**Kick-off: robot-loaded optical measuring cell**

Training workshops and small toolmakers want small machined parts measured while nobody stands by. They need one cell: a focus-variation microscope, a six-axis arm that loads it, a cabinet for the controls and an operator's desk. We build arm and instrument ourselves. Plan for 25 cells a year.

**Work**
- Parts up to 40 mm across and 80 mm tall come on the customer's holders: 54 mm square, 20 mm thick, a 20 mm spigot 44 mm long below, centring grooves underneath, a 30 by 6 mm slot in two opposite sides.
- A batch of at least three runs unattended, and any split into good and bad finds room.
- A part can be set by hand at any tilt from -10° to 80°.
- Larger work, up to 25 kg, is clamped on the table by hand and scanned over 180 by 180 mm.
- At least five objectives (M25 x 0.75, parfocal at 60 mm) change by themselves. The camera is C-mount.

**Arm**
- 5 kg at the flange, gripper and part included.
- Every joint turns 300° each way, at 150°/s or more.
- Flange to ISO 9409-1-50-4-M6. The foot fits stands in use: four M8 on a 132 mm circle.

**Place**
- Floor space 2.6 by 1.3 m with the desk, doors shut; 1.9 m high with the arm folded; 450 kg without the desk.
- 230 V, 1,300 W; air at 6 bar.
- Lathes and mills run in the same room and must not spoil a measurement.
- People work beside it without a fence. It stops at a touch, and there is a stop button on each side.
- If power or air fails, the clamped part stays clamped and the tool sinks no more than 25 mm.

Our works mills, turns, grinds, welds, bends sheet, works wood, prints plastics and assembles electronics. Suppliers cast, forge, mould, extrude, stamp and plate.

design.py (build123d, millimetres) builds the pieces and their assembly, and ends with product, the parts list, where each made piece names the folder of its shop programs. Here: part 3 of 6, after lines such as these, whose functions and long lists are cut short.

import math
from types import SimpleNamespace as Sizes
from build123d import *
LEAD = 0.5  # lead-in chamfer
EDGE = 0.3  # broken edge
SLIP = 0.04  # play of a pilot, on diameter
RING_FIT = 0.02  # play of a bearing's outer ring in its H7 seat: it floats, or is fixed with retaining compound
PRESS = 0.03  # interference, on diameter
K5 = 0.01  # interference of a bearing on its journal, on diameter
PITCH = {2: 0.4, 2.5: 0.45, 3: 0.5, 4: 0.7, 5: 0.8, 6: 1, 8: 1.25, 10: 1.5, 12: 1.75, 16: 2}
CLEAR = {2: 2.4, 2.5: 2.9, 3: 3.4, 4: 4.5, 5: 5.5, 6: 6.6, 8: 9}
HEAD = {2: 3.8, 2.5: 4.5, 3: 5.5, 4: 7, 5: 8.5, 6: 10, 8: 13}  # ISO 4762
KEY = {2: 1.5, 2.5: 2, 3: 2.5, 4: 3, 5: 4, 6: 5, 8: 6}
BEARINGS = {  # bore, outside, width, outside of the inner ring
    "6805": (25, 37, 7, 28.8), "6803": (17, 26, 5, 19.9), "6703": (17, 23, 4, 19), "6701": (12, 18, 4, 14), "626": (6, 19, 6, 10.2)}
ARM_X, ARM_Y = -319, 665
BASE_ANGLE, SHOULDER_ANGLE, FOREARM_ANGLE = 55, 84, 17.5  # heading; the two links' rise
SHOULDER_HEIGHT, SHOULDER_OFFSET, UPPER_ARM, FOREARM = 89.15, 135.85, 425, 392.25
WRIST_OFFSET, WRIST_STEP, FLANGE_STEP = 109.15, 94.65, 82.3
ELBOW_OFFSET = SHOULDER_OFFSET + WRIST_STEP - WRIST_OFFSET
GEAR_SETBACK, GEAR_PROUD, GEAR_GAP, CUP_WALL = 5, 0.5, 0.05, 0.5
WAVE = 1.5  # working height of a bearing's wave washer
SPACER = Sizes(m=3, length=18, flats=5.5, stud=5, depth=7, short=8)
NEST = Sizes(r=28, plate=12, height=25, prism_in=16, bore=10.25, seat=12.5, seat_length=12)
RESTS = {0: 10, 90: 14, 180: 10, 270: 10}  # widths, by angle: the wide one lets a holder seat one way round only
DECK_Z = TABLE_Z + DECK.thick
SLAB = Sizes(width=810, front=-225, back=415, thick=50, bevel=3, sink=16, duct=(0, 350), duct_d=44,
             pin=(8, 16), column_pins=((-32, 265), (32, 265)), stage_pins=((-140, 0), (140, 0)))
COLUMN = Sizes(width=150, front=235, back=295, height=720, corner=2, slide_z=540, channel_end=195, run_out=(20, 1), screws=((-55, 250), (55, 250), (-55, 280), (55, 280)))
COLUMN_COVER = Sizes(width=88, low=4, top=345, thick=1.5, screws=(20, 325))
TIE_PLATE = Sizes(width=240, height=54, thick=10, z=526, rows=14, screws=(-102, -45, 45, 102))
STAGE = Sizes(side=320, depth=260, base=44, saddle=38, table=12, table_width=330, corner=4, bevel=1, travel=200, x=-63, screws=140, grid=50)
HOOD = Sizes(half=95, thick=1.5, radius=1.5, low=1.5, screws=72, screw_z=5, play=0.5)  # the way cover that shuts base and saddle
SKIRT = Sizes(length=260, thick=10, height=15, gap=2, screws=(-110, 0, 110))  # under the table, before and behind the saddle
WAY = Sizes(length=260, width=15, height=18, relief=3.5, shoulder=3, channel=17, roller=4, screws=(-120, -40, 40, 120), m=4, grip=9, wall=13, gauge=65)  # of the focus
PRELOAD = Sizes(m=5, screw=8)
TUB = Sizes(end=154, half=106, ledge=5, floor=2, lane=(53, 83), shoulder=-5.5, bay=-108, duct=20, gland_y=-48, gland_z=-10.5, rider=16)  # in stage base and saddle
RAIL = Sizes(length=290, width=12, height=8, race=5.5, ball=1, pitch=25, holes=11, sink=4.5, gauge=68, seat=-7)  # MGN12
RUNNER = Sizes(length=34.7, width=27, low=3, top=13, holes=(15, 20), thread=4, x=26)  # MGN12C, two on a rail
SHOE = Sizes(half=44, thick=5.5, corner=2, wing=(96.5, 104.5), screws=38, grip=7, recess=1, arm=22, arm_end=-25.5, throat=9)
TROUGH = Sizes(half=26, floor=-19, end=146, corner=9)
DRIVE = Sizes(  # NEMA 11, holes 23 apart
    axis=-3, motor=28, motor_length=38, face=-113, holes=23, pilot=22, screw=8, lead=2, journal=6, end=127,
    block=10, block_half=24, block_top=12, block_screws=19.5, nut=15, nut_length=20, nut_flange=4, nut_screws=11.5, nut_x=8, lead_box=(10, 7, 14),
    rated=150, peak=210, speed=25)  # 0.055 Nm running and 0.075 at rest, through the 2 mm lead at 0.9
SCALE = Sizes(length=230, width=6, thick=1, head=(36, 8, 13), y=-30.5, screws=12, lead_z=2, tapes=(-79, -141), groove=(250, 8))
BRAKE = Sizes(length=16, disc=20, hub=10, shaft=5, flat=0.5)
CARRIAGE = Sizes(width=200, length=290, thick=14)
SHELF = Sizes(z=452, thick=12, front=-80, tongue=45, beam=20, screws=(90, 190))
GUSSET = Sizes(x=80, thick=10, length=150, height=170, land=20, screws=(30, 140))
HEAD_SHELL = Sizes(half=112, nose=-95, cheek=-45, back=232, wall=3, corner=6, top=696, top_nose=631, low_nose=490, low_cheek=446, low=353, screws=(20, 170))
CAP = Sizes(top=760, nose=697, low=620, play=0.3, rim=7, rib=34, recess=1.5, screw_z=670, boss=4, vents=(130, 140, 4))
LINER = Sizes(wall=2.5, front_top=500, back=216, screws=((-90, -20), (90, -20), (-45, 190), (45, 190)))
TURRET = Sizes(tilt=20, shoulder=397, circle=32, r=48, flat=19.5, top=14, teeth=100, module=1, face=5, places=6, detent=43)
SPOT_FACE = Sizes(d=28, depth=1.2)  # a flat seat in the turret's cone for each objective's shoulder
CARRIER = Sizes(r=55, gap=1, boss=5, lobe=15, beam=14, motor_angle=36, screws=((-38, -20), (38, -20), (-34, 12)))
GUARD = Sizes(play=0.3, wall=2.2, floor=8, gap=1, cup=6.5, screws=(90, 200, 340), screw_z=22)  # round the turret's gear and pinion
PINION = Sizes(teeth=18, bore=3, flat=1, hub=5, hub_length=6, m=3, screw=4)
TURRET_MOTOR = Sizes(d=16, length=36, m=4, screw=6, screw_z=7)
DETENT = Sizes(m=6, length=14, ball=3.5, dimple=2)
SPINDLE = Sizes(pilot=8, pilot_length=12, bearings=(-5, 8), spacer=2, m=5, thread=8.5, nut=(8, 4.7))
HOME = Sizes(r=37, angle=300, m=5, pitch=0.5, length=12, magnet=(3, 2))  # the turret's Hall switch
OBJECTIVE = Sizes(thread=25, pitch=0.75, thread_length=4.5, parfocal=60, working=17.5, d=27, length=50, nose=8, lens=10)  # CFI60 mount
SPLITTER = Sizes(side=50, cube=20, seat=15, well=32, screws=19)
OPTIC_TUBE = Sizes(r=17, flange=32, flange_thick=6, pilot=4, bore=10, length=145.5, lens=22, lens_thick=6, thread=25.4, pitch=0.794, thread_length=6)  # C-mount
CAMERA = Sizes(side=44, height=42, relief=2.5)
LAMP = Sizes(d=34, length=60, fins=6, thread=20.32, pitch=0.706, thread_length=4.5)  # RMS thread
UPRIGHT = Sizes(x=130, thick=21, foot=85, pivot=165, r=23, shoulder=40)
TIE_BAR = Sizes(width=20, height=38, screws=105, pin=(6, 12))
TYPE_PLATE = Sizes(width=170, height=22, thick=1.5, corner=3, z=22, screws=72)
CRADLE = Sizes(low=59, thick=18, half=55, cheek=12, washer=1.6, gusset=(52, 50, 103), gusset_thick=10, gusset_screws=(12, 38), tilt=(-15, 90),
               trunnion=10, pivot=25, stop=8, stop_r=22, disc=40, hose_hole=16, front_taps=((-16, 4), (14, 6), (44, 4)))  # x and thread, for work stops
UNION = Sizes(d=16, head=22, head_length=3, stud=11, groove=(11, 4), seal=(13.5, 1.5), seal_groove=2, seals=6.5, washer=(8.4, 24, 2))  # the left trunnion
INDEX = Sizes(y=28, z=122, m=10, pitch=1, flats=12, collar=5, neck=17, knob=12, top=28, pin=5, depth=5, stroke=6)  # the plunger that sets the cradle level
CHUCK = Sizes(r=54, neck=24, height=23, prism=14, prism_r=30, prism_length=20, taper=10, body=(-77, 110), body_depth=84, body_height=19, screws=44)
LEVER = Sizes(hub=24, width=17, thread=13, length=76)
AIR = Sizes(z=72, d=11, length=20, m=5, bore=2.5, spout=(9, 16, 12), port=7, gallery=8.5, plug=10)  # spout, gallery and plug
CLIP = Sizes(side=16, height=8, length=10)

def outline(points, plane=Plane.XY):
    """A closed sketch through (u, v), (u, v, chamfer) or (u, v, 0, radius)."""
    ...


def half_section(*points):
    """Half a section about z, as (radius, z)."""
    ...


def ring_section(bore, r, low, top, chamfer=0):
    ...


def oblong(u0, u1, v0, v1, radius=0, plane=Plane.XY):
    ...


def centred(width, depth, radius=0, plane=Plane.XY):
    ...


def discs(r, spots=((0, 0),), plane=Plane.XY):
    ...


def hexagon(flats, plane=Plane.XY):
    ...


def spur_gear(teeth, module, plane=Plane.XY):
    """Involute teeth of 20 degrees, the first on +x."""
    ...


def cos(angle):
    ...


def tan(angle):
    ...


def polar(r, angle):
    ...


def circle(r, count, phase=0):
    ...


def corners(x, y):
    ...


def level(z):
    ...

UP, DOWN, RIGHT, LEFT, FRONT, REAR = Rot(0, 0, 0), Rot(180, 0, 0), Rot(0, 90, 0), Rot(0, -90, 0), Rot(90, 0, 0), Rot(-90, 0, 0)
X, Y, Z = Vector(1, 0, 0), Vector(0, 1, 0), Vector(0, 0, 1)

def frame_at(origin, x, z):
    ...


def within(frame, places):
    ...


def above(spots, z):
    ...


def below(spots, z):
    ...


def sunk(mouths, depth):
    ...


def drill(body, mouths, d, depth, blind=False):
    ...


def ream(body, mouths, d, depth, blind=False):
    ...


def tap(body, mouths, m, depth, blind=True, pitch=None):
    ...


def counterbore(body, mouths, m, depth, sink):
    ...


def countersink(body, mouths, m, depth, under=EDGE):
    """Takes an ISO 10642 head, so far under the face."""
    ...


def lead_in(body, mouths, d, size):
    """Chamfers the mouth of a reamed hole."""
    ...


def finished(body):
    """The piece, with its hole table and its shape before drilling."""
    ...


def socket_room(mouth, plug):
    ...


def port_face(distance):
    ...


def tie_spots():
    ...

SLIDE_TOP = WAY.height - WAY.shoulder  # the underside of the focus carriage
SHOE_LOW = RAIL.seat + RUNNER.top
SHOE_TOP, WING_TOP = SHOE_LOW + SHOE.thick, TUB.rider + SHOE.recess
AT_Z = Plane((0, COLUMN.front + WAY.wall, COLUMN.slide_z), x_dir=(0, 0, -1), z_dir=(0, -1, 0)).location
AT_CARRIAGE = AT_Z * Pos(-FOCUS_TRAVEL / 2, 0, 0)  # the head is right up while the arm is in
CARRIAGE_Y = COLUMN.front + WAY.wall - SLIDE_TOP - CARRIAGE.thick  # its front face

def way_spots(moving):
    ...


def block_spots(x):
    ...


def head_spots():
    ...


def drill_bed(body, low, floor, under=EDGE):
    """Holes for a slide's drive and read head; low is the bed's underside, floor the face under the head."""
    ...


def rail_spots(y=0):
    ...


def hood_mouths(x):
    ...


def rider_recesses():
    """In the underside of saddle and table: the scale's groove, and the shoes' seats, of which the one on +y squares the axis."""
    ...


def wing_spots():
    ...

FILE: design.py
def hood_window():
    """The read head looks up through it."""
    length, width, _ = SCALE.head
    return Pos(0, SCALE.y) * centred(length + 2 * HOOD.play, width + 2 * HOOD.play, 1)


def make_way_cover():
    h, x, top = HOOD, STAGE.side / 2, WAY.wall
    half = [(x, top, 0, h.radius), (x, h.low), (x + h.thick, h.low), (x + h.thick, top + h.thick, 0, h.radius + h.thick)]
    with BuildPart() as body:
        extrude(outline([*half, *[(-u, *rest) for u, *rest in half[::-1]]], Plane.XZ), h.half, both=True)
        extrude(hood_window(), top + h.thick, mode=Mode.SUBTRACT)
        drill(body, hood_mouths(x + h.thick), CLEAR[3], h.thick)
    return finished(body)


def rail_section(play=0):
    """With a ball race in each flank."""
    r, x = RAIL, RAIL.width / 2 + play
    flank = [(x, 0), (x, r.race - r.ball), (x - r.ball, r.race), (x, r.race + r.ball), (x, r.height + play)]
    return outline([*flank, *[(-u, v) for u, v in flank[::-1]]], Plane.YZ)


def make_guide_rail():
    with BuildPart() as body:
        extrude(rail_section(), RAIL.length / 2, both=True)
        counterbore(body, above(rail_spots(), RAIL.height), 3, RAIL.height, RAIL.sink)
    return body.part


def runner_spots():
    return corners(*(pitch / 2 for pitch in RUNNER.holes))


def make_guide_block():
    r = RUNNER
    with BuildPart() as body:
        extrude(centred(r.length, r.width, 1, level(r.low)), r.top - r.low)
        extrude(rail_section(GEAR_GAP), r.length, both=True, mode=Mode.SUBTRACT)
        drill(body, above(runner_spots(), r.top), 3, r.thread)
    return body.part


def shoe_mouths():
    return above([(side * RUNNER.x + x, RAIL.gauge + y) for side in (-1, 1) for x, y in runner_spots()], SHOE_TOP)


def make_shoe(driven):
    """It lies on two guide blocks under the way cover, and its wing comes up beside that. driven: with an arm to the ball nut."""
    s, (wing, outer), inner = SHOE, SHOE.wing, TUB.lane[0]
    near, far = (DRIVE.nut_x + (DRIVE.block + side * s.arm) / 2 for side in (-1, 1))
    plate = [(*corner, 0, s.corner) for corner in ((s.half, inner), (s.half, outer), (-s.half, outer), (-s.half, inner))]
    arm = [(near, inner, 0, s.throat), (near, s.arm_end, 0, s.corner), (far, s.arm_end, 0, s.corner), (far, inner, 0, s.throat)]
    with BuildPart() as body:
        extrude(outline(plate + arm * driven, level(SHOE_LOW)), WING_TOP - SHOE_LOW)
        extrude(oblong(-s.half, s.half, s.arm_end, wing, plane=level(SHOE_TOP)), WING_TOP - SHOE_TOP, mode=Mode.SUBTRACT)
        countersink(body, shoe_mouths(), 3, s.thick)
        tap(body, above(wing_spots()[2:], WING_TOP), 4, WING_TOP - SHOE_LOW, blind=False)
        if driven:
            countersink(body, above(block_spots(DRIVE.nut_x), SHOE_TOP), 4, s.thick)
    return finished(body)


def skirt_places():
    return [frame_at((0, side * (STAGE.depth - SKIRT.thick) / 2, TUB.rider - SKIRT.height / 2), -Z, X) for side in (-1, 1)]


def skirt_mouths():
    return [Pos(SKIRT.height / 2, 0, z) * RIGHT for z in SKIRT.screws]


def skirt_screws():
    return [place * mouth for place in skirt_places() for mouth in skirt_mouths()]


def make_table_skirt():
    s = SKIRT
    with BuildPart() as body:
        extrude(centred(s.height, s.thick), s.length / 2, both=True)
        countersink(body, skirt_mouths(), 3, s.height)
    return finished(body)


def tie_bar_spots():
    return corners(TIE_BAR.screws, UPRIGHT.foot - TIE_BAR.width / 2)


def tie_bar_pins():
    return circle(UPRIGHT.foot - TIE_BAR.width / 2, 2, 90)


def make_stage_table():
    s, top = STAGE, TUB.rider + STAGE.table
    with BuildPart() as body:
        extrude(centred(s.table_width, s.depth, s.corner, level(TUB.rider)), s.table)
        add(rider_recesses(), mode=Mode.SUBTRACT)
        counterbore(body, above(wing_spots(), top), 4, s.table, s.table - SHOE.grip)
        ream(body, above(tie_bar_pins(), top), TIE_BAR.pin[0], s.table)
        tap(body, above(tie_bar_spots() + corners(s.grid, s.grid) + corners(2 * s.grid, s.grid), top), 5, s.table, blind=False)
        tap(body, sunk(skirt_screws(), SKIRT.height), 3, 7)
    return finished(body)


def preload_mouths():
    """Set screws behind one fixed way take the play out of the rollers."""
    return [Pos(x, COLUMN.width / 2, WAY.wall / 2) * REAR for x in WAY.screws]


def rider_seats():
    """Where the heads of the screws bear that hold the moving ways and the nut's block."""
    return above(way_spots(True) + block_spots(DRIVE.nut_x), SLIDE_TOP + WAY.grip)


def way_channels():
    """In the carriage's underside: their inner walls line the moving ways up and take the preload."""
    shoulder = WAY.gauge - 2 * WAY.width
    with BuildPart() as room:
        for side in (-1, 1):
            extrude(oblong(-WAY.length, WAY.length, side * shoulder, side * (shoulder + WAY.channel), plane=level(SLIDE_TOP)), WAY.shoulder)
    return room.part


def column_cover_mouths(y):
    return [Pos(0, y, z) * FRONT for z in COLUMN_COVER.screws]


def make_column(stock=0):
    """stock: left on the ways' seats and on the foot for grinding."""
    c, low = COLUMN, COLUMN.front + WAY.wall - COLUMN.back
    top = c.slide_z - c.height
    with BuildPart() as body:
        extrude(oblong(top, c.slide_z + stock, -c.width / 2, c.width / 2, plane=level(low)), WAY.wall - low)
        fillet(body.edges().filter_by(Axis.Z).group_by(Axis.X)[0], c.corner)
        extrude(oblong(top - 20, c.channel_end, -WAY.gauge, WAY.gauge, TROUGH.corner, level(stock)), WAY.wall, mode=Mode.SUBTRACT)
        run_out = oblong(c.channel_end - c.run_out[0], c.channel_end, -WAY.gauge, WAY.gauge, TROUGH.corner, level(-c.run_out[1]))  # the wheel's
        extrude(run_out, WAY.wall, mode=Mode.SUBTRACT)
        extrude(oblong(top - 20, TROUGH.end, -TROUGH.half, TROUGH.half, TROUGH.corner, level(TROUGH.floor)), WAY.wall - TROUGH.floor, mode=Mode.SUBTRACT)
        tap(body, preload_mouths(), PRELOAD.m, c.width / 2 - WAY.gauge, blind=False)
        tap(body, above(way_spots(False), 0), WAY.m, 10)
        drill_bed(body, low, 0)
        tap(body, within(AT_Z, column_cover_mouths(c.front)), 3, 8)
        tap(body, within(AT_Z, [Pos(x, c.back, TIE_PLATE.z + z) * REAR for x, z in tie_spots() if abs(x) < c.width / 2]), 8, 18)
        tap(body, within(AT_Z, below(c.screws, 0)), 8, 20)
        ream(body, within(AT_Z, below(SLAB.column_pins, 0)), SLAB.pin[0] + SLIP, SLAB.pin[1] / 2 + 1, blind=True)
    return finished(body)


def make_column_cover():
    c = COLUMN_COVER
    with BuildPart() as body:
        extrude(oblong(-c.width / 2, c.width / 2, c.low, c.top, 2), c.thick)
        drill(body, above([(0, z) for z in c.screws], c.thick), CLEAR[3], c.thick)
    return finished(body)


def roller_row(y):
    middle = WAY.height / 2
    return [(y, middle - WAY.roller), (y - WAY.roller, middle), (y, middle + WAY.roller)]


def make_fixed_way():
    """With its caged rollers, which stand out toward -y."""
    w, top = WAY, WAY.height - WAY.relief
    with BuildPart() as body:
        extrude(outline([(w.width, 0), (0, 0), *roller_row(0), (0, top), (w.width, top)], Plane.YZ), w.length / 2, both=True)
        counterbore(body, above([(x, w.width / 2) for x in w.screws], top), w.m, top, w.m + 1)
    return body.part


def moving_way_mouths():
    return above([(x, -WAY.width / 2) for x in WAY.screws], WAY.height)


def make_moving_way():
    w = WAY
    with BuildPart() as body:
        extrude(outline([(-w.width, w.relief), (-GEAR_GAP, w.relief), *roller_row(-GEAR_GAP), (-GEAR_GAP, w.height), (-w.width, w.height)], Plane.YZ), w.length / 2, both=True)
        tap(body, moving_way_mouths(), w.m, w.height - w.relief, blind=False)
    return body.part


def on_screw(x):
    """A place on the ball screw's axis, z along the travel."""
    return Pos(x, 0, DRIVE.axis) * RIGHT


def drive_block(low, top, bore):
    """Sketch of a block across the trough, seen along the screw; its x points down."""
    d = DRIVE
    with BuildSketch() as sketch:
        add(oblong(d.axis - top, d.axis - low, -d.block_half, d.block_half, 1))
        Circle(bore / 2, mode=Mode.SUBTRACT)
    return sketch.sketch


def block_mouths(z, way):
    return [Pos(DRIVE.axis - z, side * DRIVE.block_screws, DRIVE.block / 2) * way for side in (-1, 1)]


def motor_spots():
    return corners(DRIVE.holes / 2, DRIVE.holes / 2)


def make_motor_block():
    d = DRIVE
    with BuildPart() as body:
        extrude(drive_block(TROUGH.floor, d.block_top, d.pilot + 0.2), d.block)
        counterbore(body, above(motor_spots(), d.block), 2.5, d.block, 3)
        tap(body, block_mouths(TROUGH.floor, RIGHT), 4, 12)
    return finished(body)


def make_bearing_block():
    d = DRIVE
    with BuildPart() as body:
        extrude(oblong(d.axis - d.block_top, d.axis - TROUGH.floor, -d.block_half, d.block_half, 1), d.block)
        ream(body, [Pos(0, 0, d.block)], BEARINGS["626"][1] + RING_FIT, d.block)
        tap(body, block_mouths(TROUGH.floor, RIGHT), 4, 12)
    return finished(body)


def nut_spots():
    return circle(DRIVE.nut_screws, 2, 90)


def make_nut_block(top):
    d = DRIVE
    with BuildPart() as body:
        extrude(drive_block(TROUGH.floor + 3, top, d.nut + 0.2), d.block)
        tap(body, above(nut_spots(), d.block), 3, d.block, blind=False)
        tap(body, block_mouths(top, LEFT), 4, 10)
    return finished(body)


def make_stage_motor():
    d = DRIVE
    with BuildPart() as body:
        extrude(outline([(*corner, 1.5) for corner in corners(d.motor / 2, d.motor / 2)]), -d.motor_length)
        extrude(discs(d.pilot / 2), 2)
        extrude(oblong(-d.lead_box[0] / 2, d.lead_box[0] / 2, -d.motor / 2 - d.lead_box[1], 0, 1, level(-d.motor_length)), d.lead_box[2])
        drill(body, [Pos(0, 0, 2)], d.screw + 0.1, d.motor_length + 2)
        tap(body, above(motor_spots(), 0) + below(motor_spots()[::2], -d.motor_length), 2.5, 6)
    return body.part


def make_ball_screw():
    d, length = DRIVE, DRIVE.end - DRIVE.face
    with BuildPart() as body:
        revolve(half_section((0, -d.motor_length), (d.screw / 2, -d.motor_length), (d.screw / 2, length + 2), (d.journal / 2, length + 2),
                             (d.journal / 2, length + d.block, LEAD), (0, length + d.block)), Axis.Z)
    return body.part


def rear_shaft(z, play=0):
    """The section of the focus motor's rear shaft, with its flat."""
    r = (BRAKE.shaft + play) / 2
    with BuildSketch(level(z)) as sketch:
        Circle(r)
        add(oblong(r - BRAKE.flat, 2 * r, -r, r), mode=Mode.SUBTRACT)
    return sketch.sketch


def make_focus_screw():
    with BuildPart() as body:
        add(make_ball_screw())
        extrude(rear_shaft(-DRIVE.motor_length), -BRAKE.hub - LEAD)
    return body.part


def make_brake_disc():
    with BuildPart() as body:
        extrude(discs(BRAKE.disc / 2, plane=level(-LEAD)), -BRAKE.hub)
        extrude(rear_shaft(0, SLIP), -BRAKE.length, mode=Mode.SUBTRACT)
    return body.part


def make_ball_nut():
    d = DRIVE
    with BuildPart() as body:
        extrude(discs(d.nut / 2), d.nut_length - d.nut_flange)
        extrude(centred(d.nut + 2, 2 * d.nut_screws + 7, 5), -d.nut_flange)
        drill(body, below([(0, 0)], -d.nut_flange), d.screw + 0.1, d.nut_length)
        drill(body, above(nut_spots(), 0), CLEAR[3], d.nut_flange)
    return body.part


def make_focus_brake():
    with BuildPart() as body:
        extrude(outline([(*corner, 1.5) for corner in corners(DRIVE.motor / 2, DRIVE.motor / 2)]), -BRAKE.length)
        drill(body, [UP], BRAKE.disc + 2 * GEAR_GAP, BRAKE.hub + LEAD + GEAR_GAP)
        drill(body, above(motor_spots()[::2], 0), CLEAR[2.5] - 0.2, BRAKE.length)
    return body.part


def make_linear_scale():
    with BuildPart() as body:
        extrude(centred(SCALE.length, SCALE.width), -SCALE.thick)
    return body.part


def make_read_head():
    length, width, height = SCALE.head
    with BuildPart() as body:
        extrude(oblong(-length / 2, length / 2, SCALE.y - width / 2, SCALE.y + width / 2, 1), height)
        counterbore(body, above(head_spots(), height), 3, height, 6)
    return body.part


def make_cable_clip(d):
    c = CLIP
    with BuildPart() as body:
        extrude(centred(c.side, c.side, 2), 1.5)
        extrude(oblong(-d / 2 - 1.5, d / 2 + 1.5, 0, c.height + d / 2 + 1.5, 1, Plane.YZ), c.length / 2, both=True)
        extrude(discs(d / 2, [(0, c.height)], Plane.YZ), c.length, both=True, mode=Mode.SUBTRACT)
    return body.part


# ================================================================ instrument: head
SHELF_TOP = SHELF.z + SHELF.thick
SHELL_INSIDE = HEAD_SHELL.half - HEAD_SHELL.wall
AT_TURRET = Pos(0, 0, TURRET.shoulder) * Rot(-TURRET.tilt, 0, 0) * Pos(0, -TURRET.circle, 0)
CARRIER_LOW = TURRET.top + CARRIER.gap
PINION_SPOT = polar((TURRET.teeth + PINION.teeth) * TURRET.module / 2, CARRIER.motor_angle)
MOTOR_CLAMP = Pos(*PINION_SPOT, CARRIER_LOW + TURRET_MOTOR.screw_z) * Rot(0, 0, CARRIER.motor_angle) * Pos(CARRIER.lobe, 0, 0) * RIGHT
DETENT_SPOT, HOME_SPOT = polar(TURRET.detent, 180), polar(HOME.r, HOME.angle)


def carriage_mouths(y):
    """Screws from the carriage into the shelf (the first two) and the gussets."""
    spots = [(side * GUSSET.x, SHELF.z + SHELF.thick / 2) for side in (-1, 1)]
    spots += [(side * GUSSET.x, SHELF_TOP + z) for side in (-1, 1) for z in GUSSET.screws]
    return [Pos(x, y, z) * REAR for x, z in spots]


def make_focus_carriage():
    c = CARRIAGE
    with BuildPart() as body:
        extrude(centred(c.length, c.width, STAGE.corner, level(SLIDE_TOP)), c.thick)
        add(way_channels(), mode=Mode.SUBTRACT)
        counterbore(body, sunk(rider_seats(), WAY.grip - c.thick), WAY.m, c.thick, c.thick - WAY.grip)
        counterbore(body, within(AT_CARRIAGE, carriage_mouths(CARRIAGE_Y + c.thick)), 5, c.thick, 6)
    return finished(body)


def shell_mouths(x, z):
    return [Pos(side * x, y, z) * way for side, way in ((-1, LEFT), (1, RIGHT)) for y in HEAD_SHELL.screws]


def gusset_spots():
    return [(side * GUSSET.x, y) for side in (-1, 1) for y in SHELF.screws]


def splitter_spots():
    return corners(SPLITTER.screws, SPLITTER.screws)


def shelf_way(spot):
    """Where a bore of the turret's carrier meets the shelf."""
    foot = (AT_TURRET * Pos(*spot, 0)).position
    return foot.X, foot.Y + (SHELF.z - foot.Z) * tan(TURRET.tilt)


def make_optics_shelf():
    s, x, cheek = SHELF, SHELL_INSIDE, HEAD_SHELL.cheek + 10
    shape = [(-x, CARRIAGE_Y), (-x, cheek), (-s.tongue, s.front), (s.tongue, s.front), (x, cheek), (x, CARRIAGE_Y)]
    with BuildPart() as body:
        extrude(outline([(*corner, 0, 3) for corner in shape], level(s.z)), s.thick)
        extrude(discs(s.beam / 2, [(0, 0), shelf_way(PINION_SPOT), shelf_way(HOME_SPOT)], level(s.z)), s.thick, mode=Mode.SUBTRACT)
        drill(body, below(CARRIER.screws, s.z), CLEAR[5], s.thick)
        counterbore(body, below(gusset_spots(), s.z), 5, s.thick, 6)
        tap(body, below([*splitter_spots(), *LINER.screws], s.z), 4, s.thick, blind=False)
        tap(body, carriage_mouths(CARRIAGE_Y)[:2], 5, 12)
        tap(body, shell_mouths(x, s.z + s.thick / 2), 4, 10)
    return finished(body)


def make_gusset():
    """Lying flat: x forward from the carriage, y up from the shelf"""
    g = GUSSET
    with BuildPart() as body:
        extrude(outline([(0, 0), (g.length, 0), (g.length, g.land, 0, 5), (g.land, g.height, 0, 5), (0, g.height)]), g.thick)
        tap(body, [Pos(0, z, g.thick / 2) * LEFT for z in g.screws] + [Pos(CARRIAGE_Y - y, 0, g.thick / 2) * FRONT for y in SHELF.screws], 5, 12)
    return finished(body)


def carrier_plan():
    with BuildSketch(level(CARRIER_LOW)) as sketch:
        Circle(CARRIER.r)
        with Locations(PINION_SPOT):
            Circle(CARRIER.lobe)
        fillet([v for v in sketch.vertices() if abs(math.hypot(v.X, v.Y) - CARRIER.r) + abs(math.dist((v.X, v.Y), PINION_SPOT) - CARRIER.lobe) < 0.01], 10)
    return sketch.sketch


def guard_mouths(r):
    return [Rot(0, 0, angle) * Pos(r, 0, GUARD.screw_z) * RIGHT for angle in GUARD.screws]


def make_turret_carrier():
    with BuildPart() as body:
        extrude(carrier_plan(), 2 * CARRIER.r)
        split(bisect_by=Plane(AT_TURRET.inverse() * Pos(0, 0, SHELF.z)), keep=Keep.BOTTOM)
        ream(body, below([(0, 0)], CARRIER_LOW), SPINDLE.pilot, SPINDLE.pilot_length + 1, blind=True)
        drill(body, below([HOME_SPOT], CARRIER_LOW), HOME.m - HOME.pitch, 2 * HOME.length)
        tap(body, below([HOME_SPOT], CARRIER_LOW), HOME.m, HOME.length + 1, pitch=HOME.pitch)
        tap(body, below([DETENT_SPOT], CARRIER_LOW), DETENT.m, DETENT.length + 2)
        drill(body, below([PINION_SPOT], CARRIER_LOW), TURRET_MOTOR.d + 0.1, CARRIER.r)
        tap(body, [MOTOR_CLAMP], TURRET_MOTOR.m, CARRIER.lobe - TURRET_MOTOR.d / 2 + 1, blind=False)
        drill(body, within(AT_TURRET, [Pos(0, 0, SHELF.z)]), CARRIER.beam, CARRIER.r)
        tap(body, within(AT_TURRET, above(CARRIER.screws, SHELF.z)), 5, 10)
        tap(body, guard_mouths(CARRIER.r), 3, 7)
    return finished(body)


GUARD_R = CARRIER.r + GUARD.play + GUARD.wall


def make_turret_guard():
    """A sleeve on the carrier, whose floor runs in under the teeth to a narrow gap round the turret."""
    g, hub_end = GUARD, TURRET.top - TURRET.face - PINION.hub_length
    plan = lambda z, out: offset(Pos(0, 0, z - CARRIER_LOW) * carrier_plan(), out)
    outside, inside = plan(g.floor - g.wall, g.play + g.wall), plan(g.floor, g.play)
    with BuildPart() as body:
        extrude(outside, 2 * CARRIER.r)
        fillet(body.edges().group_by(Axis.Z)[0], g.wall)
        extrude(discs(g.cup + g.wall, [PINION_SPOT], level(g.floor)), hub_end - g.gap - g.wall - g.floor)
        fillet(body.edges().group_by(Axis.Z)[0], g.wall)
        extrude(inside, 2 * CARRIER.r, mode=Mode.SUBTRACT)
        for mouth in guard_mouths(GUARD_R):  # pads that bear on the carrier and give the heads a flat seat
            extrude(discs(HEAD[3] / 2 + 1, plane=Plane(mouth)), -g.play - g.wall)
        extrude(discs(g.cup, [PINION_SPOT], level(g.floor)), hub_end - g.gap - g.floor, mode=Mode.SUBTRACT)
        extrude(discs(TURRET.r + g.gap), g.floor, mode=Mode.SUBTRACT)
        split(bisect_by=Plane(AT_TURRET.inverse() * Pos(0, 0, SHELF.z - LINER.wall - g.gap)), keep=Keep.BOTTOM)
        drill(body, guard_mouths(GUARD_R), CLEAR[3], g.play + g.wall)
    return finished(body)


def objective_seats():
    return [Rot(0, 0, k * 360 / TURRET.places) * Pos(0, TURRET.circle, 0) * Rot(TURRET.tilt, 0, 0) * DOWN for k in range(TURRET.places)]


def turret_cone(r):
    """Height of the turret's underside at a radius."""
    return (r - TURRET.circle) * tan(TURRET.tilt) - SPOT_FACE.depth / cos(TURRET.tilt)


TURRET_LOW = turret_cone(TURRET.flat)


def turret_section(rim):
    """A land between the two bearing seats holds the outer rings apart."""
    t, seat = TURRET, (BEARINGS["626"][1] + RING_FIT) / 2
    low, top = SPINDLE.bearings[0] + BEARINGS["626"][2], SPINDLE.bearings[1]
    return half_section((seat, TURRET_LOW, LEAD), (t.flat, TURRET_LOW), (t.r, turret_cone(t.r)), (t.r, t.top - t.face),
                        *([(rim, t.top - t.face)] if rim > t.r else []), (rim, t.top), (seat, t.top, LEAD), (seat, top), (seat - 2, top), (seat - 2, low), (seat, low))


def make_turret():
    t = TURRET
    with BuildPart() as body:
        extrude(spur_gear(t.teeth, t.module, level(t.top)), -t.face)
        extrude(discs(t.flat, plane=level(t.top)), -t.face, mode=Mode.SUBTRACT)
        revolve(turret_section(t.r), Axis.Z)
        for seat in objective_seats():
            extrude(discs(SPOT_FACE.d / 2, plane=Plane(seat)), 2 * SPOT_FACE.depth, mode=Mode.SUBTRACT)
        tap(body, objective_seats(), OBJECTIVE.thread, OBJECTIVE.thread_length + 1, pitch=OBJECTIVE.pitch)
        drill(body, objective_seats(), CARRIER.beam, 2 * t.top)
        drill(body, above(circle(t.detent, t.places), t.top), DETENT.dimple, 1, blind=True)
        drill(body, above([HOME_SPOT], t.top), HOME.magnet[0] + 0.1, HOME.magnet[1], blind=True)
    return finished(body)


SET_SCREW = Pos(PINION.hub, 0, -PINION.hub_length / 2) * RIGHT


def pinion_section():
    p, tip = PINION, TURRET.module * (PINION.teeth + 2) / 2
    return half_section((p.bore / 2, -p.hub_length), (p.hub, -p.hub_length), (p.hub, 0), (tip, 0), (tip, TURRET.face), (p.bore / 2, TURRET.face))


def make_turret_pinion():
    p = PINION
    with BuildPart() as body:
        extrude(spur_gear(p.teeth, TURRET.module), TURRET.face)
        extrude(discs(p.hub), -p.hub_length)
        extrude(discs(p.bore / 2), p.hub_length, both=True, mode=Mode.SUBTRACT)
        tap(body, [SET_SCREW], p.m, 2 * p.hub, blind=False)
    return finished(body)


SPINDLE_SHOULDER = SPINDLE.bearings[0] - WAVE


def spindle_section(stock=0):
    """stock: left on pilot and journal for grinding."""
    s, tip, top = SPINDLE, SPINDLE_SHOULDER - SPINDLE.thread, CARRIER_LOW + SPINDLE.pilot_length
    pilot, journal = (s.pilot + PRESS) / 2 + stock, (BEARINGS["626"][0] - K5) / 2 + stock
    return half_section((0, tip), (s.m / 2, tip, LEAD), (s.m / 2, SPINDLE_SHOULDER), (journal, SPINDLE_SHOULDER), (journal, TURRET.top), (CARRIER.boss, TURRET.top),
                        (CARRIER.boss, CARRIER_LOW), (pilot, CARRIER_LOW), (pilot, top, LEAD), (0, top))


def make_turret_spindle():
    with BuildPart() as body:
        revolve(spindle_section(), Axis.Z)
    return finished(body)


def make_turret_spacer():
    with BuildPart() as body:
        revolve(ring_section((SPINDLE.m + 0.1) / 2, CARRIER.boss, SPINDLE_SHOULDER - SPINDLE.spacer, SPINDLE_SHOULDER), Axis.Z)
    return finished(body)


def make_home_magnet():
    with BuildPart() as body:
        extrude(discs(HOME.magnet[0] / 2), HOME.magnet[1])
    return body.part

def make_turret_motor():
    with BuildPart() as body:
        extrude(discs(TURRET_MOTOR.d / 2), TURRET_MOTOR.length)
        drill(body, [DOWN], PINION.bore + 0.1, 8)
    return body.part


def make_turret_motor_shaft():
    p = PINION
    with BuildPart() as body:
        extrude(discs((p.bore - SLIP) / 2, plane=level(-p.hub_length)), p.hub_length + TURRET.face + CARRIER.gap + 8)
        extrude(oblong(p.flat, p.bore, -p.bore, p.bore), -p.hub_length, mode=Mode.SUBTRACT)
    return body.part


def make_detent():
    with BuildPart() as body:
        extrude(discs(DETENT.m / 2), DETENT.length)
        drill(body, [DOWN], DETENT.ball + 0.1, DETENT.length - 4)
    return body.part


def make_detent_ball():
    with BuildPart() as body:
        Sphere(DETENT.ball / 2)
    return body.part


def make_objective(length):
    """Its shoulder at z = 0, its nose toward +z."""
    o, r = OBJECTIVE, OBJECTIVE.d / 2
    with BuildPart() as body:
        revolve(half_section(
            (0, -o.thread_length), (o.thread / 2, -o.thread_length, EDGE), (o.thread / 2, 0), (r, 0), (r, 10), (r - 0.6, 10), (r - 0.6, 13), (r, 13),
            (r, length - o.nose, LEAD), (r - 2, length - o.nose), (o.lens / 2 + 2, length), (o.lens / 2, length), (o.lens / 2, length - 1.5), (0, length - 1.5)), Axis.Z)
    return body.part


def lamp_mouth():
    return Pos(0, SPLITTER.side / 2, SPLITTER.seat + SPLITTER.cube / 2) * REAR


def make_splitter_block():
    s = SPLITTER
    with BuildPart() as body:
        extrude(centred(s.side, s.side, 2), s.side)
        extrude(discs(s.well / 2, plane=level(s.seat)), s.side, mode=Mode.SUBTRACT)
        drill(body, [Pos(0, 0, s.seat)], CARRIER.beam, s.seat)
        drill(body, above(splitter_spots(), s.side), CLEAR[4], s.side)
        tap(body, [lamp_mouth()], LAMP.thread, s.side / 2 - 7, blind=False, pitch=LAMP.pitch)
    return finished(body)


def make_beam_splitter():
    with BuildPart() as body:
        extrude(centred(SPLITTER.cube, SPLITTER.cube), SPLITTER.cube)
    return body.part


def make_optical_tube():
    t, pilot, seat = OPTIC_TUBE, SPLITTER.well / 2 - 0.1, OPTIC_TUBE.lens / 2 + 0.1
    neck, top = t.thread / 2, t.length + t.thread_length
    with BuildPart() as body:
        revolve(half_section(
            (seat, -t.pilot, EDGE), (pilot, -t.pilot, LEAD), (pilot, 0), (t.flange, 0, EDGE), (t.flange, t.flange_thick, EDGE), (t.r, t.flange_thick), (t.r, t.length, LEAD),
            (neck, t.length), (neck, top, LEAD), (t.bore, top), (t.bore, t.lens_thick), (seat, t.lens_thick)), Axis.Z)
        drill(body, above(splitter_spots(), t.flange_thick), CLEAR[4], t.flange_thick)
    return finished(body)


def make_tube_lens():
    r, thick = OPTIC_TUBE.lens / 2, OPTIC_TUBE.lens_thick
    with BuildPart() as body:
        revolve(half_section((0, 0), (r, 0, EDGE), (r, thick, EDGE), (0, thick)), Axis.Z)
    return body.part


CAMERA_SOCKET = Pos(0, CAMERA.side / 2, CAMERA.height - 10) * REAR


def make_camera():
    with BuildPart() as body:
        extrude(centred(CAMERA.side, CAMERA.side, 3), CAMERA.height)
        add(socket_room(CAMERA_SOCKET, "USB-C"), mode=Mode.SUBTRACT)
        drill(body, [DOWN], OPTIC_TUBE.thread, 12)
        drill(body, [DOWN], OPTIC_TUBE.thread + 0.6, CAMERA.relief)
    return body.part


def make_lamp():
    r, o = LAMP.d / 2, LAMP
    with BuildPart() as body:
        revolve(half_section((0, -o.thread_length), (o.thread / 2, -o.thread_length, EDGE), (o.thread / 2, 0), (r, 0), (r, LAMP.length, 1), (0, LAMP.length)), Axis.Z)
        for k in range(LAMP.fins):
            revolve(ring_section(r - 6, r, LAMP.length - 6 * k - 6, LAMP.length - 6 * k - 3), Axis.Z, mode=Mode.SUBTRACT)
    return body.part


def head_plan(inset, z, back=HEAD_SHELL.back):
    """The head seen from above: flat cheeks and a bowed nose."""
    h = HEAD_SHELL
    x, bow = h.half - inset, h.cheek - h.nose
    radius = (h.half ** 2 + bow ** 2) / (2 * bow)
    cheek = h.nose + radius - math.sqrt((radius - inset) ** 2 - x ** 2)
    with BuildSketch(level(z)) as sketch:
        with BuildLine():
            ThreePointArc((-x, cheek), (0, h.nose + inset), (x, cheek))
            Polyline((x, cheek), (x, back), (-x, back), (-x, cheek))
        make_face()
        fillet(sketch.vertices().group_by(Axis.Y)[0], max(h.corner - inset, 1))
    return sketch.sketch


def shell_side(drop=0):
    """The shell seen from the side, as (y, z)."""
    h = HEAD_SHELL
    bow = h.cheek - h.nose
    fall, rise = (h.low_nose - h.low_cheek) / bow, (h.top - h.top_nose) / bow
    knee = h.cheek + (h.low_cheek - h.low) / fall
    return outline([(h.nose - 5, h.low_nose + 5 * fall - drop), (knee - drop / fall, h.low, 0, 60), (h.back + 5, h.low), (h.back + 5, h.top),
                    (h.cheek, h.top), (h.nose - 5, h.top_nose - 5 * rise)], Plane.YZ)


def make_head_shell():
    h = HEAD_SHELL
    with BuildPart() as body:
        extrude(head_plan(0, h.low), h.top - h.low)
        extrude(head_plan(h.wall, h.low), h.top - h.low, mode=Mode.SUBTRACT)
        extrude(shell_side(), h.half, both=True, mode=Mode.INTERSECT)
        for z in (SHELF.z + SHELF.thick / 2, CAP.screw_z):
            drill(body, shell_mouths(h.half, z), CLEAR[4], h.wall)
    return finished(body)


def cap_facet():
    """The slanted face of the cap: y runs up it."""
    h = HEAD_SHELL
    nose = h.nose + h.wall + CAP.play
    return Plane(Pos(0, nose, CAP.nose) * Rot(math.degrees(math.atan2(CAP.top - CAP.nose, h.cheek + h.wall - nose)), 0, 0))


def cap_solid(inset, sink, back=HEAD_SHELL.back):
    with BuildPart() as body:
        extrude(head_plan(HEAD_SHELL.wall + CAP.play + inset, CAP.low, back), CAP.top - CAP.low - inset)
        split(bisect_by=cap_facet().offset(-sink), keep=Keep.BOTTOM)
    return body.part


def make_head_cap():
    c, wall = CAP, HEAD_SHELL.wall
    mouths = shell_mouths(SHELL_INSIDE, c.screw_z)
    with BuildPart() as body:
        add(cap_solid(0, 0))
        add(cap_solid(wall, wall), mode=Mode.SUBTRACT)
        with BuildPart(mode=Mode.SUBTRACT):  # three sunk fields between two ribs
            add(cap_solid(c.rim, 0))
            split(bisect_by=cap_facet().offset(-c.recess), keep=Keep.TOP)
            for x in (-c.rib, c.rib):
                extrude(oblong(x - c.rim, x + c.rim, HEAD_SHELL.nose, 0, plane=level(c.low)), c.top - c.low, mode=Mode.SUBTRACT)
        with BuildSketch(level(c.top)):  # vents
            with Locations((0, c.vents[0])):
                with GridLocations(0, 3 * c.vents[2], 1, 8):
                    SlotOverall(*c.vents[1:])
        extrude(amount=-wall, mode=Mode.SUBTRACT)
        for mouth in mouths:
            extrude(discs(6, plane=Plane(mouth)), -wall - c.boss)
        drill(body, mouths, 5, wall + c.boss)
    return finished(body)


def make_insert():
    with BuildPart() as body:
        revolve(ring_section(2, 2.5, -6, 0), Axis.Z)
    return body.part


def make_head_liner():
    n, h = LINER, HEAD_SHELL
    inset, floor = h.wall + CAP.play, SHELF.z - n.wall
    middle = (AT_TURRET * Pos(0, 0, (floor - AT_TURRET.position.Z) / cos(TURRET.tilt))).position
    with BuildPart() as body:
        extrude(head_plan(inset, h.low, n.back), SHELF.z - h.low)
        extrude(head_plan(inset + n.wall, h.low, n.back - n.wall), floor - h.low, mode=Mode.SUBTRACT)
        extrude(shell_side(), h.half, both=True, mode=Mode.INTERSECT)
        extrude(head_plan(inset, floor, n.back), n.wall)
        with BuildPart():  # the brow behind the shell's arch
            extrude(head_plan(inset, SHELF.z, h.cheek + 8), n.front_top - SHELF.z)
            extrude(head_plan(inset + n.wall, SHELF.z), n.front_top - SHELF.z, mode=Mode.SUBTRACT)
        with BuildSketch(level(floor)):
            with Locations((0, middle.Y)):
                Ellipse(CARRIER.r / cos(TURRET.tilt) + 2, CARRIER.r + 1.5, rotation=90)
            with Locations(shelf_way(PINION_SPOT)):
                Circle(CARRIER.lobe + 9)
        extrude(amount=n.wall, mode=Mode.SUBTRACT)
        drill(body, below(n.screws, floor), CLEAR[4], n.wall)
    return finished(body)


# ================================================================ fixture: its origin is on the table, under the chuck
CHEEK_X = UPRIGHT.x - CRADLE.washer  # outer face of a cheek
CRADLE_TOP = CRADLE.low + CRADLE.thick
BAR_ENDS = [(side * (UPRIGHT.foot - TIE_BAR.width / 2), z) for side in (-1, 1) for z in (10, TIE_BAR.height - 10)]
CHEEK_SCREWS = [(side * 30, CRADLE.low + CRADLE.thick / 2) for side in (-1, 1)]
STOP_ANGLE = -90 + sum(CRADLE.tilt) / 2
STOP_PIN = Pos(0, UPRIGHT.pivot, 0) * Pos(*polar(CRADLE.stop_r, STOP_ANGLE), 0)
RIB_Y = CRADLE.half - CRADLE.gusset_thick / 2
INDEX_SPOT = (-INDEX.y, INDEX.z)  # on the left upright and cheek
GALLERY = Pos(0, UPRIGHT.pivot + UPRIGHT.r, UPRIGHT.thick / 2) * REAR  # drilled down the left upright, through the pivot's bore
UNION_AIR = CRADLE.cheek + CRADLE.washer + UPRIGHT.thick / 2  # along the left trunnion, from under its head
UNION_FACE = UNION_AIR + UPRIGHT.thick / 2
UNION_TIP = UNION_FACE + UNION.washer[2] + UNION.stud
UNION_PORT = Pos(0, 0, -UNION.head_length) * DOWN
CYLINDER_PORT = Pos(CHUCK.body[0], 0, -CHUCK.body_height / 2) * LEFT


def make_upright(left):
    """Lying flat, outer face up, as (y, z) of the fixture."""
    u = UPRIGHT
    with BuildPart() as body:
        with BuildSketch():
            with BuildLine():
                flank = math.degrees(math.atan2(u.shoulder - u.pivot, u.foot) + math.acos(u.r / math.hypot(u.foot, u.pivot - u.shoulder)))
                x, z = polar(u.r, flank)
                Polyline((-x, u.pivot + z), (-u.foot, u.shoulder), (-u.foot, 0), (u.foot, 0), (u.foot, u.shoulder), (x, u.pivot + z))
                ThreePointArc((x, u.pivot + z), (0, u.pivot + u.r), (-x, u.pivot + z))
            make_face()
            if not left:  # the stop pin's slot
                with BuildLine(mode=Mode.PRIVATE) as track:
                    CenterArc((0, u.pivot), CRADLE.stop_r, STOP_ANGLE - CRADLE.tilt[1], CRADLE.tilt[1] - CRADLE.tilt[0])
                SlotArc(track.wire(), CRADLE.stop + 0.4, mode=Mode.SUBTRACT)
        extrude(amount=u.thick)
        counterbore(body, above(BAR_ENDS, u.thick), 5, u.thick, 6)
        ream(body, above([(0, u.pivot)], u.thick), UNION.d if left else CRADLE.trunnion + 0.05, u.thick)
        if left:
            lead_in(body, below([(0, u.pivot)], 0), UNION.d, 1)
            drill(body, [GALLERY], AIR.gallery, u.pivot + u.r - AIR.z, blind=True)
            tap(body, [GALLERY], AIR.plug, AIR.plug + 3)
            tap(body, above([(0, AIR.z)], u.thick), AIR.m, AIR.port)
            tap(body, above([INDEX_SPOT], u.thick), INDEX.m, u.thick, blind=False, pitch=INDEX.pitch)
    return finished(body)


def type_plate_mouths(y):
    return [Pos(side * TYPE_PLATE.screws, y, TYPE_PLATE.z) * FRONT for side in (-1, 1)]


def make_type_plate():
    p = TYPE_PLATE
    with BuildPart() as body:
        extrude(centred(p.width, p.height, p.corner), p.thick)
        drill(body, above(circle(p.screws, 2), p.thick), CLEAR[4], p.thick)
    return finished(body)


def make_tie_bar():
    b, x = TIE_BAR, UPRIGHT.x
    with BuildPart() as body:
        extrude(centred(2 * x, b.width), b.height)
        counterbore(body, above([(-b.screws, 0), (b.screws, 0)], b.height), 5, b.height, 8)
        ream(body, [DOWN], b.pin[0] + SLIP, b.pin[1] / 2, blind=True)
        tap(body, type_plate_mouths(-b.width / 2), 4, 8)
        tap(body, [Pos(side * x, 0, z) * way for side, way in ((-1, LEFT), (1, RIGHT)) for _, z in BAR_ENDS[:2]], 5, 12)
    return finished(body)


def rib_spots():
    return [(side * (CHEEK_X - CRADLE.cheek - x), RIB_Y) for side in (-1, 1) for x in CRADLE.gusset_screws]


def make_cradle_plate():
    c, x = CRADLE, CHEEK_X - CRADLE.cheek
    with BuildPart() as body:
        extrude(centred(2 * x, 2 * c.half, plane=level(c.low)), c.thick)
        extrude(discs(CHUCK.neck + SLIP / 2, plane=level(c.low)), c.thick, mode=Mode.SUBTRACT)
        drill(body, below(circle(CHUCK.screws, 4, 45), c.low), CLEAR[5], c.thick)
        counterbore(body, below(rib_spots(), c.low), 4, c.thick, 6)
        drill(body, above([(CHUCK.body[0] - AIR.spout[2], 0)], CRADLE_TOP), c.hose_hole, c.thick)
        for at, m in c.front_taps:
            tap(body, [Pos(at, -c.half, c.low + c.thick / 2) * FRONT], m, 2 * m)
        tap(body, [Pos(side * x, y, z) * way for side, way in ((-1, LEFT), (1, RIGHT)) for y, z in CHEEK_SCREWS], 5, 12)
    return finished(body)


def make_cradle_cheek(left):
    c, top = CRADLE, UPRIGHT.pivot + UPRIGHT.r - 3
    with BuildPart() as body:
        extrude(outline([(-c.half, c.low), (c.half, c.low), (c.half, top, 0, 5), (-c.half, top, 0, 5)]), c.cheek)
        counterbore(body, above(CHEEK_SCREWS, c.cheek), 5, c.cheek, 6)
        if left:
            ream(body, above([(0, UPRIGHT.pivot)], c.cheek), UNION.d, c.cheek)
            ream(body, above([INDEX_SPOT], c.cheek), INDEX.pin, c.cheek)
        else:
            tap(body, above([(0, UPRIGHT.pivot)], c.cheek), 8, c.cheek, blind=False)
            ream(body, [STOP_PIN * Pos(0, 0, c.cheek)], c.stop, c.cheek)
    return finished(body)


def make_cradle_rib():
    c = CRADLE
    width, low, high = c.gusset
    with BuildPart() as body:
        extrude(outline([(0, 0), (width, 0), (width, low, 0, 2), (2, high), (0, high)]), c.gusset_thick)
        tap(body, [Pos(x, 0, c.gusset_thick / 2) * FRONT for x in c.gusset_screws], 4, 10)
    return finished(body)


def make_chuck():
    c = CHUCK
    with BuildPart() as body:
        revolve(half_section((NEST.bore, -CRADLE.thick), (c.neck, -CRADLE.thick), (c.neck, 0), (c.r, 0), (c.r, c.height, 2), (NEST.bore, c.height, 2)), Axis.Z)
        with BuildSketch(level(c.height)):
            for angle, width in RESTS.items():
                with Locations(polar(c.prism_r, angle)):
                    Rectangle(c.prism_length, width + 2 * c.prism * tan(c.taper), rotation=angle)
        extrude(amount=c.prism, taper=c.taper)
        counterbore(body, above(circle(c.screws, 4, 45), c.height), 5, c.height, 6)
    return body.part


def make_chuck_cylinder():
    c = CHUCK
    with BuildPart() as body:
        extrude(oblong(*c.body, -c.body_depth / 2, c.body_depth / 2, 5), -c.body_height)
        tap(body, above(circle(c.screws, 4, 45), 0), 5, 12)
        tap(body, [CYLINDER_PORT], AIR.m, AIR.port)
    return body.part


def union_grooves():
    """(root diameter, middle, width) of the air's groove and of a seal's on each side of it."""
    u = UNION
    return [(u.groove[0], UNION_AIR, u.groove[1]), *[(u.seal[0], UNION_AIR + side * u.seals, u.seal_groove) for side in (-1, 1)]]


def union_section():
    u, end = UNION, UNION_FACE - LEAD
    seat, journal = (u.d + PRESS) / 2, (u.d - 0.05) / 2
    return half_section((0, -u.head_length), (u.head / 2, -u.head_length, LEAD), (u.head / 2, 0), (seat, 0), (seat, CRADLE.cheek - LEAD), (journal, CRADLE.cheek),
                        (journal, end, LEAD), (4, end), (4, UNION_TIP, LEAD), (0, UNION_TIP))


def make_air_trunnion():
    """Takes the chuck's air from the upright into the cradle at any tilt; the clamp lever sits on its stud."""
    with BuildPart() as body:
        revolve(union_section(), Axis.Z)
        for root, middle, width in union_grooves():
            revolve(ring_section(root / 2, UNION.d, middle - width / 2, middle + width / 2), Axis.Z, mode=Mode.SUBTRACT)
        drill(body, [UNION_PORT], AIR.m - PITCH[AIR.m], UNION.head_length + UNION_AIR + AIR.bore, blind=True)
        drill(body, [Pos(UNION.groove[0] / 2, 0, UNION_AIR) * RIGHT], AIR.bore + LEAD, UNION.groove[0])
        tap(body, [UNION_PORT], AIR.m, AIR.port)
    return finished(body)


def make_pivot_screw():
    r, shoulder, tip = CRADLE.trunnion / 2, -CRADLE.pivot, -CRADLE.pivot - CRADLE.cheek
    with BuildPart() as body:
        revolve(half_section((0, tip), (4, tip, LEAD), (4, shoulder), (r, shoulder, EDGE), (r, 0), (8, 0), (8, 7, LEAD), (0, 7)), Axis.Z)
        extrude(hexagon(KEY[6], level(7)), -4, mode=Mode.SUBTRACT)
    return body.part


def make_clamp_lever():
    """It bears on z = 0; its handle points to +x."""
    v = LEVER
    with BuildPart() as body:
        revolve(half_section((0, 0), (v.hub / 2, 0), (v.hub / 2, v.width, 2), (0, v.width)), Axis.Z)
        extrude(oblong(0, v.length, -7, 7, 5, level(2)), v.width - 3)
        drill(body, [DOWN], 8, v.thread)
    return body.part


def make_index_plunger():
    i = INDEX
    with BuildPart() as body:
        extrude(discs(i.m / 2, plane=level(i.neck)), -i.neck - UPRIGHT.thick)
        extrude(hexagon(i.flats), i.collar)
        drill(body, [Pos(0, 0, i.neck)], i.pin, i.neck + UPRIGHT.thick)
    return body.part


def make_index_pin():
    i, r, tip = INDEX, (INDEX.pin - SLIP) / 2, -UPRIGHT.thick - CRADLE.washer - INDEX.depth
    with BuildPart() as body:
        revolve(half_section((0, tip), (r, tip, LEAD), (r, i.neck), (i.knob / 2, i.neck), (i.knob / 2, i.top, 0, 2), (0, i.top)), Axis.Z)
    return body.part


SPOUT = Pos(-AIR.spout[1], 0, AIR.spout[2]) * LEFT


def make_air_fitting():
    with BuildPart() as body:
        revolve(half_section((0, -AIR.m), (AIR.m / 2, -AIR.m), (AIR.m / 2, 0), (AIR.d / 2 - 1, 0), (AIR.d / 2 - 1, 5), (AIR.d / 2, 5),
                             (AIR.d / 2, AIR.length, LEAD), (0, AIR.length)), Axis.Z)
        extrude(discs(AIR.spout[0] / 2, plane=Plane(SPOUT)), -AIR.spout[1])
        drill(body, [SPOUT], AIR.bore, AIR.spout[1])
        drill(body, below([(0, 0)], -AIR.m), AIR.bore + LEAD, AIR.m + AIR.spout[2] + AIR.bore)
    return body.part


# ================================================================ placing, joining and order
PLACES, PIECES, BODIES = {}, {}, {"frame": []}
JOINS, JOINTS, STOPS, COUPLES, FOLLOWERS, DRIVES, HARNESSES = [], [], [], [], [], [], []
WORLD = Location()
ALU, EXTRUDED, CAST, LAMINATE = "aluminium 6061-T6", "aluminium 6063-T6", "aluminium A356", "phenolic laminate"
SILVER, BLACK, ARM_GREY, LID_BLUE = "#dcdce0 anodised", "#18181a anodised", "#858884 paint", "#a4d2f0 paint"


def point(place, *local):
    return [round(v, 3) for v in (place * Pos(*local or (0, 0, 0))).position]


def heading(place, local=Z):
    return [round(v, 6) for v in (place * Pos(local)).position - place.position]


def made(name, material, finish, **more):
    PIECES[name] = {"folder": name.lower().replace(" ", "_"), "material": material, "finish": finish, **more}
    return name


def bought(name, what, finish=None, grams=None, **more):
    PIECES[name] = {"bought": what, **({"finish": finish} if finish else {}), **({"grams": grams} if grams else {}), **more}
    return name


def threads(mouths, m, length, male=False, pitch=None):
    return [{"male": male, "d": m, "pitch": pitch or PITCH[m], "from": point(mouth), "to": point(mouth, 0, 0, -length)} for mouth in mouths]


def put(name, place, body="frame"):
    """Places one more copy of a piece on a body, and gives the copy's name."""
    PLACES.setdefault(name, []).append(place)
    BODIES.setdefault(body, []).append(copy := f"{name}-{len(PLACES[name])}")
    return copy


def join(one, other, how):
    JOINS.append([one, other, how])


class Steps(list):
    """Steps of assembly; ways are given in the frame of the work."""

    def __init__(self, frame=WORLD, body="frame"):
        super().__init__()
        self.frame, self.body = frame, body

    def bring(self, copies, way=None, travel=100):
        self.append({"put": list(copies), **({"from": heading(self.frame, way), "travel": travel} if way is not None else {})})
        return copies

    def place(self, name, place=WORLD, body=None):
        return put(name, self.frame * place, body or self.body)

    def fit(self, name, place=WORLD, way=None, travel=100, body=None):
        return self.fit_all(name, [place], way, travel, body)[0]

    def fit_all(self, name, places, way=None, travel=100, body=None):
        return self.bring([self.place(name, place, body) for place in places], way, travel)

    def group(self, name, steps, way=None, travel=100):
        self.append({"group": name, "steps": list(steps)})
        self.bring([f"@{name}"], way, travel)

    def drive_in(self, name, seats, travel, body=None):
        """Each copy comes along its own axis."""
        ways = {}
        for seat in seats:
            ways.setdefault(tuple(heading(seat)), []).append(seat)
        return [copy for way, some in ways.items() for copy in self.fit_all(name, some, Vector(way), travel, body)]

    def cap_screws(self, m, length, seats, body=None, well=10):
        return self.drive_in(bought(f"Cap screw M{m}x{length}", f"ISO4762 M{m}x{length}"), seats, length + well, body)

    def sunk_screws(self, m, length, mouths, body=None, under=EDGE):
        return self.drive_in(bought(f"Sunk screw M{m}x{length}", f"ISO10642 M{m}x{length}"), sunk(mouths, under), length + 10, body)

    def set_screws(self, m, length, tops, body=None):
        return self.drive_in(bought(f"Set screw M{m}x{length}", f"ISO4026 M{m}x{length}"), tops, length + 10, body)

    def pins(self, d, length, places, way, body=None):
        return self.fit_all(bought(f"Pin {d}x{length}", f"ISO2338 {d}x{length}"), places, way, length + 2, body)

    def dowels(self, d, length, mouths, depth, host, body=None):
        """Pins pressed so deep into the host."""
        for pin in self.drive_in(bought(f"Pin {d}x{length}", f"ISO2338 {d}x{length}"), sunk(mouths, depth), depth + 5, body):
            join(pin, host, "press")

    def bearing(self, number, place, way, inner, outer, travel=100, what=None):
        words = {"finish": "steel", "material": "steel"} if what else {}
        rings = [self.place(bought(f"Bearing {number} {ring} ring", what or f"BEARING {number}", **words), place, body) for ring, body in (("inner", inner), ("outer", outer))]
        return self.bring(rings, way, travel)


def joint(name, kind, on, moves, place, axis=Z, **more):
    JOINTS.append({"name": name, "type": kind, "on": on, "moves": moves, "at": point(place), "axis": heading(place, axis), **more})


# ---------------------------------------------------------------- the arm's frames
def next_wrist(frame, angle):
    """The wrist joint whose port sits on this joint's output."""
    return frame * Rot(0, 0, angle) * Pos(0, 0, -WRIST_STEP) * LEFT


AT_FOOT = Pos(ARM_X, ARM_Y, DECK_Z)
AT_BASE = AT_FOOT * Pos(0, 0, SHOULDER_HEIGHT) * Rot(0, 0, BASE_ANGLE)
AT_SHOULDER = AT_BASE * port_face(SHOULDER_OFFSET) * Rot(0, 0, -90 - SHOULDER_ANGLE)
AT_ELBOW = AT_SHOULDER * Pos(UPPER_ARM, 0, 0) * Rot(0, 0, 180)
AT_FOREARM = AT_SHOULDER * Pos(UPPER_ARM, 0, -ELBOW_OFFSET) * Rot(0, 0, SHOULDER_ANGLE - FOREARM_ANGLE)
AT_WRIST_1 = AT_FOREARM * Pos(FOREARM, 0, 0) * Rot(0, 180, 0)
AT_WRIST_2 = next_wrist(AT_WRIST_1, 180 - FOREARM_ANGLE)
AT_WRIST_3 = next_wrist(AT_WRIST_2, -90)
AT_TOOL = AT_WRIST_3 * Pos(0, 0, -FLANGE_STEP) * Rot(0, 0, -90 - BASE_ANGLE)


def spacer(name, length):
    return bought(name, f"hexagon spacer M3 x {length}, male and female", "brass", material="brass",
                  threads=threads([UP], SPACER.m, SPACER.stud, male=True) + threads([Pos(0, 0, length)], SPACER.m, SPACER.depth))
